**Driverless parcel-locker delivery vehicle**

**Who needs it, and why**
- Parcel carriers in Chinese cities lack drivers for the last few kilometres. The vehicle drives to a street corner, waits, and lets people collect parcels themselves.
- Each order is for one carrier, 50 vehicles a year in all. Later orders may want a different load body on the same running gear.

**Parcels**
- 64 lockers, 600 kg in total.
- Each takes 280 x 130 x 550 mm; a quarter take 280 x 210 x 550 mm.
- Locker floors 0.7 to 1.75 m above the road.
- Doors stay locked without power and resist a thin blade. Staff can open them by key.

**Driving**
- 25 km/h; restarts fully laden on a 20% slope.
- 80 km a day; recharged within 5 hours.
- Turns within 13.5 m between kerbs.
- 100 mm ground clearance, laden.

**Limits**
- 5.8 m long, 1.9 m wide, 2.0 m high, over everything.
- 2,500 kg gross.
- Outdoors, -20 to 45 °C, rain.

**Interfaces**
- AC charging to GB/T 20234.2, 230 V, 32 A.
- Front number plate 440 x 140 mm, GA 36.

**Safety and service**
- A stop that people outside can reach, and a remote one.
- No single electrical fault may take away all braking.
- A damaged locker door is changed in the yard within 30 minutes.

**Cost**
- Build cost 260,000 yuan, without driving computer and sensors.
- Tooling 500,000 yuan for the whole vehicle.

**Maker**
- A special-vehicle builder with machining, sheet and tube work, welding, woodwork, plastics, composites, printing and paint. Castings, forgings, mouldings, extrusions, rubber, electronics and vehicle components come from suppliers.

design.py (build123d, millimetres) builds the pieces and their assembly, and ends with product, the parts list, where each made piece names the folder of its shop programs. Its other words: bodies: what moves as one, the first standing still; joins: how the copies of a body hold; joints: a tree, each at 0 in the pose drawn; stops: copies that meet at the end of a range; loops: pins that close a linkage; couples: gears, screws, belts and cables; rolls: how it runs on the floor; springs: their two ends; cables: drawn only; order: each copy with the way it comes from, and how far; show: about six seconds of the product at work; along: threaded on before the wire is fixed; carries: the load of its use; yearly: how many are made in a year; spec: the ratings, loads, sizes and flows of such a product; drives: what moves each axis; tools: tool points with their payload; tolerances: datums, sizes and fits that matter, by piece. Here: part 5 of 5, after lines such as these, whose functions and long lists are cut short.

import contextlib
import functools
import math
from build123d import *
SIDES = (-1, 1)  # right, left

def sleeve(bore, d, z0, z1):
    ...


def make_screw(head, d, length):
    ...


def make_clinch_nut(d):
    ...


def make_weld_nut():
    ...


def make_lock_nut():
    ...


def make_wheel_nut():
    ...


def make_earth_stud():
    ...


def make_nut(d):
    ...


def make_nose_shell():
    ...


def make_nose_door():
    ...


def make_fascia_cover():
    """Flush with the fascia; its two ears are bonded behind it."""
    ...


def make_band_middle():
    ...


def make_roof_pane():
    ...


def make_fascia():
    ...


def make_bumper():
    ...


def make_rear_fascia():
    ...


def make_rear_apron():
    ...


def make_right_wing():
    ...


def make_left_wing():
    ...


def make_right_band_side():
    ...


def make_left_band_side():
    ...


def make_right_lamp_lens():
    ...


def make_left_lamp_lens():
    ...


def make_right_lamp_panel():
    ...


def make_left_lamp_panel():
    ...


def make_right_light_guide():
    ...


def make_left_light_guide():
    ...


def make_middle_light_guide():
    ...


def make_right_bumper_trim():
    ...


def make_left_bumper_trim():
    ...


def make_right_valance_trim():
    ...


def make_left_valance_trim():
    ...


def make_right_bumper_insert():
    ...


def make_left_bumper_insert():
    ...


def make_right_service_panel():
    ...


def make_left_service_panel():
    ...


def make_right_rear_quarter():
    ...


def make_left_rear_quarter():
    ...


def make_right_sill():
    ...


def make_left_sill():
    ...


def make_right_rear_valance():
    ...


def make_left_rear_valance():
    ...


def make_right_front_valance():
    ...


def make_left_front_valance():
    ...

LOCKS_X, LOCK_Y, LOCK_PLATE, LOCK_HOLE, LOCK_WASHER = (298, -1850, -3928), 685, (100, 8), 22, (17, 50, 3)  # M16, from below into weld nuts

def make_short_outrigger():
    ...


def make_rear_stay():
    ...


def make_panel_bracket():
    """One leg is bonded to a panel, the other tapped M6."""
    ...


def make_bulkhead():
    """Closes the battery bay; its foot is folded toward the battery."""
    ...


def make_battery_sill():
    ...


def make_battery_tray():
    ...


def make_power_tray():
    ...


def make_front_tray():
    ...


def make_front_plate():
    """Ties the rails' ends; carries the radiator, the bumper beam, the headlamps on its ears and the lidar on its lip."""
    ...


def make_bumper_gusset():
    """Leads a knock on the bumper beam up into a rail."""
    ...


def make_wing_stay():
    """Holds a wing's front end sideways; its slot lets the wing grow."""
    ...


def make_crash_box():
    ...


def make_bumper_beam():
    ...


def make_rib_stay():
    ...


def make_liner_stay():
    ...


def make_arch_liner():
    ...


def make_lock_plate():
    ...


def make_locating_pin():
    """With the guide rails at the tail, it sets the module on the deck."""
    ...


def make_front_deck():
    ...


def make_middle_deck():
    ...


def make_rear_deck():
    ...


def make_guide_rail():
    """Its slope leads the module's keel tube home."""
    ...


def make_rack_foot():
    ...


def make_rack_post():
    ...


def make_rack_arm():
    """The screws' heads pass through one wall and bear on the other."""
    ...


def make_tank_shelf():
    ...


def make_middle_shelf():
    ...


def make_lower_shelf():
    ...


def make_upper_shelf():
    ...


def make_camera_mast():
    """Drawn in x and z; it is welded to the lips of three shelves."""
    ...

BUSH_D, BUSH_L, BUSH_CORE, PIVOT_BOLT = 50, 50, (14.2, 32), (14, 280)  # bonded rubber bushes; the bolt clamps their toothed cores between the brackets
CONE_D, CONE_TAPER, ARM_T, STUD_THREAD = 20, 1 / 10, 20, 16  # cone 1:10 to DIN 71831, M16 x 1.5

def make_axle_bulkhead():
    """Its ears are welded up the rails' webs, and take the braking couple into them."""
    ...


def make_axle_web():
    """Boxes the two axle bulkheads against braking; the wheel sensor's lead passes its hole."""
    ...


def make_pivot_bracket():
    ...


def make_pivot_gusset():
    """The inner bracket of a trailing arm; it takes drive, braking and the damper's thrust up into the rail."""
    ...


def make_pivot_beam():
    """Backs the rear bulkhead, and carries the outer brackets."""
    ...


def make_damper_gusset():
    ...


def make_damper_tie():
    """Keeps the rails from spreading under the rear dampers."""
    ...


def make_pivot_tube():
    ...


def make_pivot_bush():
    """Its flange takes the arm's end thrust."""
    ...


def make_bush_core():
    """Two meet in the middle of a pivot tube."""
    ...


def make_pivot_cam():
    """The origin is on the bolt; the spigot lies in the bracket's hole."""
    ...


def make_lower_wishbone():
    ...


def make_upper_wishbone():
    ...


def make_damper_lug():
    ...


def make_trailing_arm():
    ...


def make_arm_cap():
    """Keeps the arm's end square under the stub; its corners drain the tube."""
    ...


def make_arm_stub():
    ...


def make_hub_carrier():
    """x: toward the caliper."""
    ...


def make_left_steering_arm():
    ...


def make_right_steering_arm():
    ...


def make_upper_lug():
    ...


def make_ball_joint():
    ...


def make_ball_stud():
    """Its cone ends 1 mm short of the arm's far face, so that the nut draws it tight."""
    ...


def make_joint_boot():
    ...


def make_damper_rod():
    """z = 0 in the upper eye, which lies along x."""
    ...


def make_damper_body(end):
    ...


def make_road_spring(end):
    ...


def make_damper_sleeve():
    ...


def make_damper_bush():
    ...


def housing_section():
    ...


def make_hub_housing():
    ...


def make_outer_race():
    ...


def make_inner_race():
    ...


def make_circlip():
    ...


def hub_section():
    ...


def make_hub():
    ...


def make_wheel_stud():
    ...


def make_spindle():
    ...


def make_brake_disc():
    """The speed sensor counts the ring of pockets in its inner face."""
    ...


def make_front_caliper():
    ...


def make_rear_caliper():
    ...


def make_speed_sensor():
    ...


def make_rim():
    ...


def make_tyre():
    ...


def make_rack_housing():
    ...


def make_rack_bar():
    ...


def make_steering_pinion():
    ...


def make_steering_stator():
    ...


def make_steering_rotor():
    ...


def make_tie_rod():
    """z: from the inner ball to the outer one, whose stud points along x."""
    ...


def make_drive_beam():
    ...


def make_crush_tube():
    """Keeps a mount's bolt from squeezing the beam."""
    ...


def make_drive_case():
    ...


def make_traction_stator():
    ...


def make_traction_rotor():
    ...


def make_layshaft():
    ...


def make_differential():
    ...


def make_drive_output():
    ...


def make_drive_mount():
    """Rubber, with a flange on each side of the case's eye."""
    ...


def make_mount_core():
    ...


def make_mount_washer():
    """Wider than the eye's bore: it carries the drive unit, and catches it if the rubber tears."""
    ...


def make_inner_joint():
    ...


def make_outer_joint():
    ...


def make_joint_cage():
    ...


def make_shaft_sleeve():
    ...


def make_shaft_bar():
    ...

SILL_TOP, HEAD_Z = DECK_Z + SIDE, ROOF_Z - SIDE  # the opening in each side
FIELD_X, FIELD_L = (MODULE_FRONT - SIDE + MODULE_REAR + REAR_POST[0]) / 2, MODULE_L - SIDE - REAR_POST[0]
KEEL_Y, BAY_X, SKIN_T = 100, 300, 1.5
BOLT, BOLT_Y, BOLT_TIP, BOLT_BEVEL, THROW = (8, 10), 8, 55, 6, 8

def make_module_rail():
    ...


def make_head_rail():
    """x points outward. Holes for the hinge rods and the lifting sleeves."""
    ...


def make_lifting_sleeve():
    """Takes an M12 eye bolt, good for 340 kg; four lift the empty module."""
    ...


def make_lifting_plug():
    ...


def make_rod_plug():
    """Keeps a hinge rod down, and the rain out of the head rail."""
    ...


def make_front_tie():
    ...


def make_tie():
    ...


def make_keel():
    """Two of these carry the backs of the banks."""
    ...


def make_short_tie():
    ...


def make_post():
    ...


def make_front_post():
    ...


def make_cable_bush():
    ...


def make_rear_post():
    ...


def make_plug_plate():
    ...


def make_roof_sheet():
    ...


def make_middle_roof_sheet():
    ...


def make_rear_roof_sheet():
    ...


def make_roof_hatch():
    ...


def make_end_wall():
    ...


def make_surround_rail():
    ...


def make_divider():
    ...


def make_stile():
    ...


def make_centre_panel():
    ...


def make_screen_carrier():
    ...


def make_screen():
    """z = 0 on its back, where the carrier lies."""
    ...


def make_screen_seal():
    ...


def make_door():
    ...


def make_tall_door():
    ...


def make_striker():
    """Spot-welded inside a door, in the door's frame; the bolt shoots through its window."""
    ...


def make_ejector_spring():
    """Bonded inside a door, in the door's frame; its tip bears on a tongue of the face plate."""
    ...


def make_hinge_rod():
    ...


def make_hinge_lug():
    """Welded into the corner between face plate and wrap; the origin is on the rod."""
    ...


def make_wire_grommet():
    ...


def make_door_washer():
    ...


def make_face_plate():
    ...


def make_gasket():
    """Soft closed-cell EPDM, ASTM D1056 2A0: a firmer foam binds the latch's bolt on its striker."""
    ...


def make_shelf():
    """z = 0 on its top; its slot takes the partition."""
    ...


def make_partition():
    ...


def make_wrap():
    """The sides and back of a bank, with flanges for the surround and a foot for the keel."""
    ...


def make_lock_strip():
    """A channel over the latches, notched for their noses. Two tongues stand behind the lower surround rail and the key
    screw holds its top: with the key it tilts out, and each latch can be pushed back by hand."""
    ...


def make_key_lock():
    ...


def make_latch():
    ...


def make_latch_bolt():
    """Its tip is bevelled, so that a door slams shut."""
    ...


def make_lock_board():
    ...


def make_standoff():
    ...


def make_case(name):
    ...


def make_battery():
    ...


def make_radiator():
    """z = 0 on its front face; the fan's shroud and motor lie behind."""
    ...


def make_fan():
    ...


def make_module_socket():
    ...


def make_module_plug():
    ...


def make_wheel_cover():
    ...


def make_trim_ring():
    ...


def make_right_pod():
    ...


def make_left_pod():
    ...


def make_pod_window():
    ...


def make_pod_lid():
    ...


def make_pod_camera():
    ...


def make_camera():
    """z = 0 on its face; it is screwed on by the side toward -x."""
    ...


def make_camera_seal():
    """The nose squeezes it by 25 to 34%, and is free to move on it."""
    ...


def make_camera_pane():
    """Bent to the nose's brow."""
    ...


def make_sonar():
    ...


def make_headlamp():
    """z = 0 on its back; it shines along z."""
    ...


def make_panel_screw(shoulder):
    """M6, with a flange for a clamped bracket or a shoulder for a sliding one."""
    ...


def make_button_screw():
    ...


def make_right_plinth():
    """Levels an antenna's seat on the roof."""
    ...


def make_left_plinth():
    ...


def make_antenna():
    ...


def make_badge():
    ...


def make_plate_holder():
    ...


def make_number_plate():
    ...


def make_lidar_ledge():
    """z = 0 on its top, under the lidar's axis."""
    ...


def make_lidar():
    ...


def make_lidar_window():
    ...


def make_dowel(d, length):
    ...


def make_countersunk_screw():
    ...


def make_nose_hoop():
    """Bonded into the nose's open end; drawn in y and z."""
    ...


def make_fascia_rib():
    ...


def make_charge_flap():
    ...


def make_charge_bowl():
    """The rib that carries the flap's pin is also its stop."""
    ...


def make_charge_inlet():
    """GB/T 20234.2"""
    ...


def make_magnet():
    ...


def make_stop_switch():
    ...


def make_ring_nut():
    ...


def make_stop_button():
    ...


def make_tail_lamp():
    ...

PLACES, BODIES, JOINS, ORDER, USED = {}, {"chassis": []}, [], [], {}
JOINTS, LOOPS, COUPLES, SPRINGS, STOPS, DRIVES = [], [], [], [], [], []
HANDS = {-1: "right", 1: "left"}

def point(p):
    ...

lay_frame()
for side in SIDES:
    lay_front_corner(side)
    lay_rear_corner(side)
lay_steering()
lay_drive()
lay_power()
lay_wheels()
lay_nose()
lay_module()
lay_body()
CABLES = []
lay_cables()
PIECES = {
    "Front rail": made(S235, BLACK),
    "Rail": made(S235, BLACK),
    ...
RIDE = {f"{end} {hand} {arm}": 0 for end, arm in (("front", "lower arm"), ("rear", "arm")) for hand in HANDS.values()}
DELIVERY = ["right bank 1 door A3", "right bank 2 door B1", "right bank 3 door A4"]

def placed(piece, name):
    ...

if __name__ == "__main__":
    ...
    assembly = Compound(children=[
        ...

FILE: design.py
        *placed(make_short_outrigger(), "Short outrigger"),  # Short outrigger
        *placed(make_rear_stay(), "Rear stay"),  # Rear stay
        *placed(make_lock_plate(), "Lock plate"),  # Lock plate
        *placed(make_locating_pin(), "Locating pin"),  # Locating pin
        *placed(make_liner_stay(), "Liner stay"),  # Liner stay
        *placed(make_bulkhead(), "Bulkhead"),  # Bulkhead
        *placed(make_battery_sill(), "Battery sill"),  # Battery sill
        *placed(make_drive_beam(), "Drive beam"),  # Drive beam
        *placed(make_crush_tube(), "Crush tube"),  # Crush tube
        *placed(make_power_tray(), "Power tray"),  # Power tray
        *placed(make_front_tray(), "Front tray"),  # Front tray
        *placed(make_front_plate(), "Front plate"),  # Front plate
        *placed(make_bumper_gusset(), "Bumper gusset"),  # Bumper gusset
        *placed(make_wing_stay(), "Wing stay"),  # Wing stay
        *placed(make_crash_box(), "Crash box"),  # Crash box
        *placed(make_bumper_beam(), "Bumper beam"),  # Bumper beam
        *placed(make_rib_stay(), "Rib stay"),  # Rib stay
        *placed(make_battery_tray(), "Battery tray"),  # Battery tray
        *placed(make_rack_foot(), "Rack foot"),  # Rack foot
        *placed(make_rack_post(), "Rack post"),  # Rack post
        *placed(make_rack_arm(), "Rack arm"),  # Rack arm
        *placed(make_tank_shelf(), "Tank shelf"),  # Tank shelf
        *placed(make_lower_shelf(), "Lower shelf"),  # Lower shelf
        *placed(make_middle_shelf(), "Middle shelf"),  # Middle shelf
        *placed(make_upper_shelf(), "Upper shelf"),  # Upper shelf
        *placed(make_camera_mast(), "Camera mast"),  # Camera mast
        *placed(make_damper_tie(), "Damper tie"),  # Damper tie
        *placed(make_axle_bulkhead(), "Axle bulkhead"),  # Axle bulkhead
        *placed(make_axle_web(), "Axle web"),  # Axle web
        *placed(make_pivot_bracket(), "Pivot bracket"),  # Pivot bracket
        *placed(make_pivot_gusset(), "Pivot gusset"),  # Pivot gusset
        *placed(make_pivot_beam(), "Pivot beam"),  # Pivot beam
        *placed(make_damper_gusset(), "Damper gusset"),  # Damper gusset
        *placed(make_damper_lug(), "Damper lug"),  # Damper lug
        *placed(make_pivot_tube(), "Pivot tube"),  # Pivot tube
        *placed(make_lower_wishbone(), "Lower wishbone"),  # Lower wishbone
        *placed(make_upper_wishbone(), "Upper wishbone"),  # Upper wishbone
        *placed(make_trailing_arm(), "Trailing arm"),  # Trailing arm
        *placed(make_arm_cap(), "Arm cap"),  # Arm cap
        *placed(make_arm_stub(), "Arm stub"),  # Arm stub
        *placed(make_hub_carrier(), "Hub carrier"),  # Hub carrier
        *placed(make_right_steering_arm(), "Right steering arm"),  # Right steering arm
        *placed(make_left_steering_arm(), "Left steering arm"),  # Left steering arm
        *placed(make_upper_lug(), "Upper lug"),  # Upper lug
        *placed(make_pivot_bush(), "Pivot bush"),  # Pivot bush
        *placed(make_bush_core(), "Bush core"),  # Bush core
        *placed(make_pivot_cam(), "Pivot cam"),  # Pivot cam
        *placed(make_screw("hexagon", *PIVOT_BOLT), "Pivot bolt"),  # Pivot bolt
        *placed(make_hub_housing(), "Hub housing"),  # Hub housing
        *placed(make_hub(), "Hub"),  # Hub
        *placed(make_front_deck(), "Front deck"),  # Front deck
        *placed(make_middle_deck(), "Middle deck"),  # Middle deck
        *placed(make_rear_deck(), "Rear deck"),  # Rear deck
        *placed(make_guide_rail(), "Guide rail"),  # Guide rail
        *placed(make_ball_joint(), "Ball joint"),  # Ball joint
        *placed(make_ball_stud(), "Ball stud"),  # Ball stud
        *placed(make_joint_boot(), "Joint boot"),  # Joint boot
        *placed(make_nut(STUD_THREAD), "Stud nut"),  # Stud nut
        *placed(make_damper_sleeve(), "Damper sleeve"),  # Damper sleeve
        *placed(make_damper_bush(), "Damper bush"),  # Damper bush
        *placed(make_road_spring("front"), "Road spring"),  # Road spring
        *placed(make_damper_rod(), "Damper rod"),  # Damper rod
        *placed(make_damper_body("front"), "Damper body"),  # Damper body
        *placed(make_road_spring("rear"), "Rear road spring"),  # Rear road spring
        *placed(make_damper_rod(), "Rear damper rod"),  # Rear damper rod
        *placed(make_damper_body("rear"), "Rear damper body"),  # Rear damper body
        *placed(make_inner_race(), "Inner race"),  # Inner race
        *placed(make_outer_race(), "Outer race"),  # Outer race
        *placed(make_circlip(), "Circlip"),  # Circlip
        *placed(make_wheel_stud(), "Wheel stud"),  # Wheel stud
        *placed(make_spindle(), "Spindle"),  # Spindle
        *placed(make_nut(20), "Axle nut"),  # Axle nut
        *placed(make_brake_disc(), "Brake disc"),  # Brake disc
        *placed(make_front_caliper(), "Front caliper"),  # Front caliper
        *placed(make_rear_caliper(), "Rear caliper"),  # Rear caliper
        *placed(make_speed_sensor(), "Speed sensor"),  # Speed sensor
        *placed(make_rack_housing(), "Rack housing"),  # Rack housing
        *placed(make_rack_bar(), "Rack bar"),  # Rack bar
        *placed(make_steering_pinion(), "Steering pinion"),  # Steering pinion
        *placed(make_steering_stator(), "Steering stator"),  # Steering stator
        *placed(make_steering_rotor(), "Steering rotor"),  # Steering rotor
        *placed(make_tie_rod(), "Tie rod"),  # Tie rod
        *placed(make_ball_stud(), "Tie rod stud"),  # Tie rod stud
        *placed(make_joint_boot(), "Tie rod boot"),  # Tie rod boot
        *placed(make_drive_case(), "Drive case"),  # Drive case
        *placed(make_traction_stator(), "Traction stator"),  # Traction stator
        *placed(make_traction_rotor(), "Traction rotor"),  # Traction rotor
        *placed(make_layshaft(), "Layshaft"),  # Layshaft
        *placed(make_differential(), "Differential"),  # Differential
        *placed(make_drive_output(), "Drive output"),  # Drive output
        *placed(make_drive_mount(), "Drive mount"),  # Drive mount
        *placed(make_mount_core(), "Mount core"),  # Mount core
        *placed(make_mount_washer(), "Mount washer"),  # Mount washer
        *placed(make_inner_joint(), "Inner joint"),  # Inner joint
        *placed(make_joint_cage(), "Joint cage"),  # Joint cage
        *placed(make_shaft_sleeve(), "Shaft sleeve"),  # Shaft sleeve
        *placed(make_shaft_bar(), "Shaft bar"),  # Shaft bar
        *placed(make_outer_joint(), "Outer joint"),  # Outer joint
        *placed(make_battery(), "Battery"),  # Battery
        *placed(make_radiator(), "Radiator"),  # Radiator
        *placed(make_fan(), "Fan"),  # Fan
        *placed(make_case("Charger"), "Charger"),  # Charger
        *placed(make_case("Power distributor"), "Power distributor"),  # Power distributor
        *placed(make_case("Converter"), "Converter"),  # Converter
        *placed(make_case("Brake booster"), "Brake booster"),  # Brake booster
        *placed(make_case("Parking brake unit"), "Parking brake unit"),  # Parking brake unit
        *placed(make_case("Brake fluid tank"), "Brake fluid tank"),  # Brake fluid tank
        *placed(make_case("Horn"), "Horn"),  # Horn
        *placed(make_case("Backup battery"), "Backup battery"),  # Backup battery
        *placed(make_case("Coolant pump"), "Coolant pump"),  # Coolant pump
        *placed(make_case("Coolant tank"), "Coolant tank"),  # Coolant tank
        *placed(make_case("Driving computer"), "Driving computer"),  # Driving computer
        *placed(make_case("Vehicle controller"), "Vehicle controller"),  # Vehicle controller
        *placed(make_case("Fuse box"), "Fuse box"),  # Fuse box
        *placed(make_case("Safety relay"), "Safety relay"),  # Safety relay
        *placed(make_case("Ethernet switch"), "Ethernet switch"),  # Ethernet switch
        *placed(make_case("Router"), "Router"),  # Router
        *placed(make_case("Roadside radio"), "Roadside radio"),  # Roadside radio
        *placed(make_case("Navigation unit"), "Navigation unit"),  # Navigation unit
        *placed(make_case("Terminal computer"), "Terminal computer"),  # Terminal computer
        *placed(make_module_socket(), "Module socket"),  # Module socket
        *placed(make_module_plug(), "Module plug"),  # Module plug
        *placed(make_module_rail(), "Module rail"),  # Module rail
        *placed(make_head_rail(), "Head rail"),  # Head rail
        *placed(make_lifting_sleeve(), "Lifting sleeve"),  # Lifting sleeve
        *placed(make_lifting_plug(), "Lifting plug"),  # Lifting plug
        *placed(make_rod_plug(), "Rod plug"),  # Rod plug
        *placed(make_post(), "Post"),  # Post
        *placed(make_rear_post(), "Rear post"),  # Rear post
        *placed(make_tie(), "Tie"),  # Tie
        *placed(make_front_tie(), "Front tie"),  # Front tie
        *placed(make_keel(), "Keel"),  # Keel
        *placed(make_short_tie(), "Short tie"),  # Short tie
        *placed(make_plug_plate(), "Plug plate"),  # Plug plate
        *placed(make_screen_carrier(), "Screen carrier"),  # Screen carrier
        *placed(make_roof_hatch(), "Roof hatch"),  # Roof hatch
        *placed(make_roof_hatch(), "Service hatch"),  # Service hatch
        *placed(make_roof_sheet(), "Roof sheet"),  # Roof sheet
        *placed(make_middle_roof_sheet(), "Middle roof sheet"),  # Middle roof sheet
        *placed(make_rear_roof_sheet(), "Rear roof sheet"),  # Rear roof sheet
        *placed(make_end_wall(), "End wall"),  # End wall
        *placed(make_surround_rail(), "Surround rail"),  # Surround rail
        *placed(make_divider(), "Divider"),  # Divider
        *placed(make_stile(), "Stile"),  # Stile
        *placed(make_centre_panel(), "Centre panel"),  # Centre panel
        *placed(make_wrap(), "Wrap"),  # Wrap
        *placed(make_partition(), "Partition"),  # Partition
        *placed(make_shelf(), "Shelf"),  # Shelf
        *placed(make_face_plate(), "Face plate"),  # Face plate
        *placed(make_hinge_lug(), "Hinge lug"),  # Hinge lug
        *placed(make_wire_grommet(), "Wire grommet"),  # Wire grommet
        *placed(make_door(), "Door"),  # Door
        *placed(make_tall_door(), "Tall door"),  # Tall door
        *placed(make_striker(), "Striker"),  # Striker
        *placed(make_lock_strip(), "Lock strip"),  # Lock strip
        *placed(make_ejector_spring(), "Ejector spring"),  # Ejector spring
        *placed(make_cable_bush(), "Cable bush"),  # Cable bush
        *placed(make_clinch_nut(5), "Clinch nut M5"),  # Clinch nut M5
        *placed(make_clinch_nut(6), "Clinch nut M6"),  # Clinch nut M6
        *placed(make_weld_nut(), "Weld nut"),  # Weld nut
        *placed(make_lock_nut(), "Weld nut M16"),  # Weld nut M16
        *placed(make_earth_stud(), "Earth stud"),  # Earth stud
        *placed(make_gasket(), "Gasket"),  # Gasket
        *placed(make_hinge_rod(), "Hinge rod"),  # Hinge rod
        *placed(make_lock_board(), "Lock board"),  # Lock board
        *placed(make_door_washer(), "Door washer"),  # Door washer
        *placed(make_standoff(), "Standoff"),  # Standoff
        *placed(make_latch(), "Latch"),  # Latch
        *placed(make_latch_bolt(), "Latch bolt"),  # Latch bolt
        *placed(make_key_lock(), "Key lock"),  # Key lock
        *placed(make_screen(), "Screen"),  # Screen
        *placed(make_screen_seal(), "Screen seal"),  # Screen seal
        *placed(make_sonar(), "Scanner"),  # Scanner
        *placed(make_screw("hexagon", 16, 45), "Bolt M16x45, thread lock"),  # Bolt M16x45, thread lock
        *placed(make_rim(), "Rim"),  # Rim
        *placed(make_tyre(), "Tyre"),  # Tyre
        *placed(make_wheel_nut(), "Wheel nut"),  # Wheel nut
        *placed(make_front_post(), "Front post"),  # Front post
        *placed(make_wheel_cover(), "Wheel cover"),  # Wheel cover
        *placed(make_trim_ring(), "Trim ring"),  # Trim ring
        *placed(make_nose_shell(), "Nose shell"),  # Nose shell
        *placed(make_nose_door(), "Nose door"),  # Nose door
        *placed(make_fascia(), "Fascia"),  # Fascia
        *placed(make_fascia_cover(), "Fascia cover"),  # Fascia cover
        *placed(make_right_wing(), "Right wing"),  # Right wing
        *placed(make_left_wing(), "Left wing"),  # Left wing
        *placed(make_right_service_panel(), "Right service panel"),  # Right service panel
        *placed(make_left_service_panel(), "Left service panel"),  # Left service panel
        *placed(make_right_rear_quarter(), "Right rear quarter"),  # Right rear quarter
        *placed(make_left_rear_quarter(), "Left rear quarter"),  # Left rear quarter
        *placed(make_right_sill(), "Right sill"),  # Right sill
        *placed(make_left_sill(), "Left sill"),  # Left sill
        *placed(make_right_rear_valance(), "Right rear valance"),  # Right rear valance
        *placed(make_left_rear_valance(), "Left rear valance"),  # Left rear valance
        *placed(make_right_front_valance(), "Right front valance"),  # Right front valance
        *placed(make_left_front_valance(), "Left front valance"),  # Left front valance
        *placed(make_rear_fascia(), "Rear fascia"),  # Rear fascia
        *placed(make_rear_apron(), "Rear apron"),  # Rear apron
        *placed(make_bumper(), "Bumper"),  # Bumper
        *placed(make_right_band_side(), "Right band side"),  # Right band side
        *placed(make_left_band_side(), "Left band side"),  # Left band side
        *placed(make_band_middle(), "Band middle"),  # Band middle
        *placed(make_roof_pane(), "Roof pane"),  # Roof pane
        *placed(make_right_lamp_lens(), "Right lamp lens"),  # Right lamp lens
        *placed(make_left_lamp_lens(), "Left lamp lens"),  # Left lamp lens
        *placed(make_right_lamp_panel(), "Right lamp panel"),  # Right lamp panel
        *placed(make_left_lamp_panel(), "Left lamp panel"),  # Left lamp panel
        *placed(make_right_bumper_insert(), "Right bumper insert"),  # Right bumper insert
        *placed(make_left_bumper_insert(), "Left bumper insert"),  # Left bumper insert
        *placed(make_right_light_guide(), "Right light guide"),  # Right light guide
        *placed(make_right_bumper_trim(), "Right bumper trim"),  # Right bumper trim
        *placed(make_left_light_guide(), "Left light guide"),  # Left light guide
        *placed(make_left_bumper_trim(), "Left bumper trim"),  # Left bumper trim
        *placed(make_right_valance_trim(), "Right valance trim"),  # Right valance trim
        *placed(make_left_valance_trim(), "Left valance trim"),  # Left valance trim
        *placed(make_middle_light_guide(), "Middle light guide"),  # Middle light guide
        *placed(make_right_pod(), "Right pod"),  # Right pod
        *placed(make_left_pod(), "Left pod"),  # Left pod
        *placed(make_pod_window(), "Pod window"),  # Pod window
        *placed(make_pod_lid(), "Pod lid"),  # Pod lid
        *placed(make_right_plinth(), "Right plinth"),  # Right plinth
        *placed(make_left_plinth(), "Left plinth"),  # Left plinth
        *placed(make_charge_flap(), "Charge flap"),  # Charge flap
        *placed(make_charge_bowl(), "Charge bowl"),  # Charge bowl
        *placed(make_badge(), "Badge"),  # Badge
        *placed(make_plate_holder(), "Plate holder"),  # Plate holder
        *placed(make_number_plate(), "Number plate"),  # Number plate
        *placed(make_lidar_ledge(), "Lidar ledge"),  # Lidar ledge
        *placed(make_nose_hoop(), "Nose hoop"),  # Nose hoop
        *placed(make_fascia_rib(), "Fascia rib"),  # Fascia rib
        *placed(make_arch_liner(), "Arch liner"),  # Arch liner
        *placed(make_panel_bracket(), "Panel bracket"),  # Panel bracket
        *placed(make_lidar(), "Lidar"),  # Lidar
        *placed(make_lidar_window(), "Lidar window"),  # Lidar window
        *placed(make_camera(), "Camera"),  # Camera
        *placed(make_camera_seal(), "Camera seal"),  # Camera seal
        *placed(make_camera_pane(), "Camera pane"),  # Camera pane
        *placed(make_pod_camera(), "Pod camera"),  # Pod camera
        *placed(make_sonar(), "Sonar"),  # Sonar
        *placed(make_headlamp(), "Headlamp"),  # Headlamp
        *placed(make_antenna(), "Antenna"),  # Antenna
        *placed(make_tail_lamp(), "Tail lamp"),  # Tail lamp
        *placed(make_stop_switch(), "Stop switch"),  # Stop switch
        *placed(make_ring_nut(), "Ring nut"),  # Ring nut
        *placed(make_stop_button(), "Stop button"),  # Stop button
        *placed(make_charge_inlet(), "Charge inlet"),  # Charge inlet
        *placed(make_magnet(), "Magnet"),  # Magnet
        *placed(make_dowel(4, 12), "Dowel 4x12"),  # Dowel 4x12
        *placed(make_dowel(3, 50), "Dowel 3x50"),  # Dowel 3x50
        *placed(make_countersunk_screw(), "Countersunk screw M6x16, thread lock"),  # Countersunk screw M6x16, thread lock
        *placed(make_screw("hexagon", 12, 25), "Bolt M12x25, thread lock"),  # Bolt M12x25, thread lock
        *placed(make_screw("hexagon", 12, 65), "Bolt M12x65"),  # Bolt M12x65
        *placed(make_screw("hexagon", 12, 110), "Bolt M12x110"),  # Bolt M12x110
        *placed(make_screw("hexagon", 10, 20), "Bolt M10x20, thread lock"),  # Bolt M10x20, thread lock
        *placed(make_screw("hexagon", 10, 25), "Bolt M10x25, thread lock"),  # Bolt M10x25, thread lock
        *placed(make_screw("hexagon", 8, 12), "Bolt M8x12, thread lock"),  # Bolt M8x12, thread lock
        *placed(make_screw("cap", 10, 20), "Cap screw M10x20, thread lock"),  # Cap screw M10x20, thread lock
        *placed(make_screw("cap", 6, 12), "Cap screw M6x12, thread lock"),  # Cap screw M6x12, thread lock
        *placed(make_screw("cap", 6, 16), "Cap screw M6x16, thread lock"),  # Cap screw M6x16, thread lock
        *placed(make_screw("cap", 5, 10), "Cap screw M5x10, thread lock"),  # Cap screw M5x10, thread lock
        *placed(make_screw("cap", 4, 10), "Cap screw M4x10, thread lock"),  # Cap screw M4x10, thread lock
        *placed(make_screw("cap", 4, 12), "Cap screw M4x12, thread lock"),  # Cap screw M4x12, thread lock
        *placed(make_panel_screw(False), "Flange screw M6x12, thread lock"),  # Flange screw M6x12, thread lock
        *placed(make_panel_screw(True), "Shoulder screw, thread lock"),  # Shoulder screw, thread lock
        *placed(make_button_screw(), "Button screw M5x8"),  # Button screw M5x8
        *placed(sleeve(5, 6, -4, 0), "Insert M5"),  # Insert M5
        *placed(make_screw("pan", 3, 6), "Pan screw M3x6"),  # Pan screw M3x6
        *placed(make_screw("pan", 2.9, 6.5), "Tapping screw 2.9x6.5"),  # Tapping screw 2.9x6.5
        *placed(make_screw("pan", 4.8, 13), "Tapping screw 4.8x13"),  # Tapping screw 4.8x13
        *placed(make_screw("pan", 4.8, 16), "Tapping screw 4.8x16"),  # Tapping screw 4.8x16
        *placed(make_nut(10), "Nut M10"),  # Nut M10
        *placed(make_nut(12), "Nut M12"),  # Nut M12
        *placed(make_nut(14), "Nut M14"),  # Nut M14
        *placed(sleeve(*LOCK_WASHER[:2], 0, LOCK_WASHER[2]), "Washer M16"),  # Washer M16
    ])

product = {
    "name": "Driverless parcel-locker carrier",
    "yearly": 50,
    "pieces": {name: entry if "bought" in entry else {"folder": name.lower().replace(" ", "_"), **entry} for name, entry in PIECES.items()},
    "bodies": BODIES,
    "joins": JOINS,
    "joints": JOINTS,
    "stops": STOPS,
    "loops": LOOPS,
    "couples": COUPLES,
    "springs": SPRINGS,
    "drives": DRIVES,
    "rolls": {"along": [0, -1, 0], "wheels": [[f"{end} {HANDS[s]} wheel", f"Tyre-{2 * k + 1 + (s > 0)}"] for k, end in enumerate(("front", "rear")) for s in SIDES], "driven_by": "rear right wheel"},
    # Rails. 320 V, 170 A peak: battery, fuse and contactors in the distributor, to the inverter (traction motor, resolver), charger and converter.
    # 230 V, 32 A: inlet to charger. 12 V, 150 A: converter and backup battery to the fuse box, 35 mm2 (12 mm) out and back through the frame.
    # From the fuse box, single cores with their own straps to the frame: steering gear 60 A (own driver, two angle sensors), brake booster 35 A.
    # Twin cores that return to the fuse box's earth rail, and so by its strap: fan 8 A; pump 5 A; horn 4 A; driving computer 10 A; switch 3 A;
    # controller, relay, router, radio and navigation 1 A each; lamps 10 A; locker module 20 A, through its plug.
    # The parking brake unit, 30 A, has its own fuse on the backup battery and its own strap, and drives both parking motors, which lock themselves.
    # The inlet's earth pin, each 320 V case and the drive unit have their own bond to the frame.
    # By CAN the vehicle controller leads inverter, steering, both brake units, charger, battery and the fuse box, which switches lamps, signals and horn;
    # it reads the wheel-speed sensors and, by LIN, the sonars. Lidar and cameras take data and power from the Ethernet switch, a port each.
    # Either stop button, the radio stop or a silent controller opens the safety relay. It holds three wired loops: one keeps the contactors in,
    # and one at each brake unit keeps it released. With its loop open or dead, each unit brakes by itself, so a loss of the fuse box stops the vehicle too.
    # The module's plug carries four Ethernet links, for two terminals and two pod cameras.
    # Each terminal computer feeds its screen, its scanner and four lock boards (12 V and RS-485); a board pulses eight latches, 1.5 A, one at a time.
    "cables": CABLES,
    "order": ORDER,
    "show": [
        {"move": {"rear axle": 300, **RIDE}, "seconds": 1.5},
        *({"move": {"steering rack": 60 * k, **RIDE, **{f"front {hand} lower arm": 1.3 * abs(k) for hand in HANDS.values()}}, "seconds": 0.5} for k in (1, 0, -1, 0)),
        *({"move": {arm: 6 * k for arm in RIDE}, "seconds": 0.3} for k in (1, 0)),
        {"move": {door_.replace("door", "latch"): THROW for door_ in DELIVERY}, "seconds": 0.2},
        {"move": {door_: 95 for door_ in DELIVERY}, "seconds": 1},
        {"move": {door_: 0 for door_ in DELIVERY}, "seconds": 1},
        {"move": {door_.replace("door", "latch"): 0 for door_ in DELIVERY}, "seconds": 0.2},
    ],
    "tools": [{"on": "Keel-1", "at": point((FIELD_X, -KEEL_Y, SILL_TOP)), "payload_kg": 600}],
    "carries": [{"on": [f"Shelf-{k + 1}" for k in range(len(PLACES["Shelf"])) if k % 5 < 4], "newtons": 600 * 9.81}],
    "tolerances": {  # the bearing seats come out near m6 and N7
        "Hub": {"general": "ISO 2768-mK", "features": [{"at": [hub_section()[3][0], 0, 0], "size": "js6", "ra": 0.8}]},
        "Hub housing": {"general": "ISO 2768-mK", "features": [{"at": [housing_section()[-2][0], 0, 0], "size": "JS7", "ra": 1.6}]},
    },
    "spec": {"grams": 1600000, "size": [5200, 1670, None], "use": "vehicle, outdoor", "celsius": [-20, 45]},
}
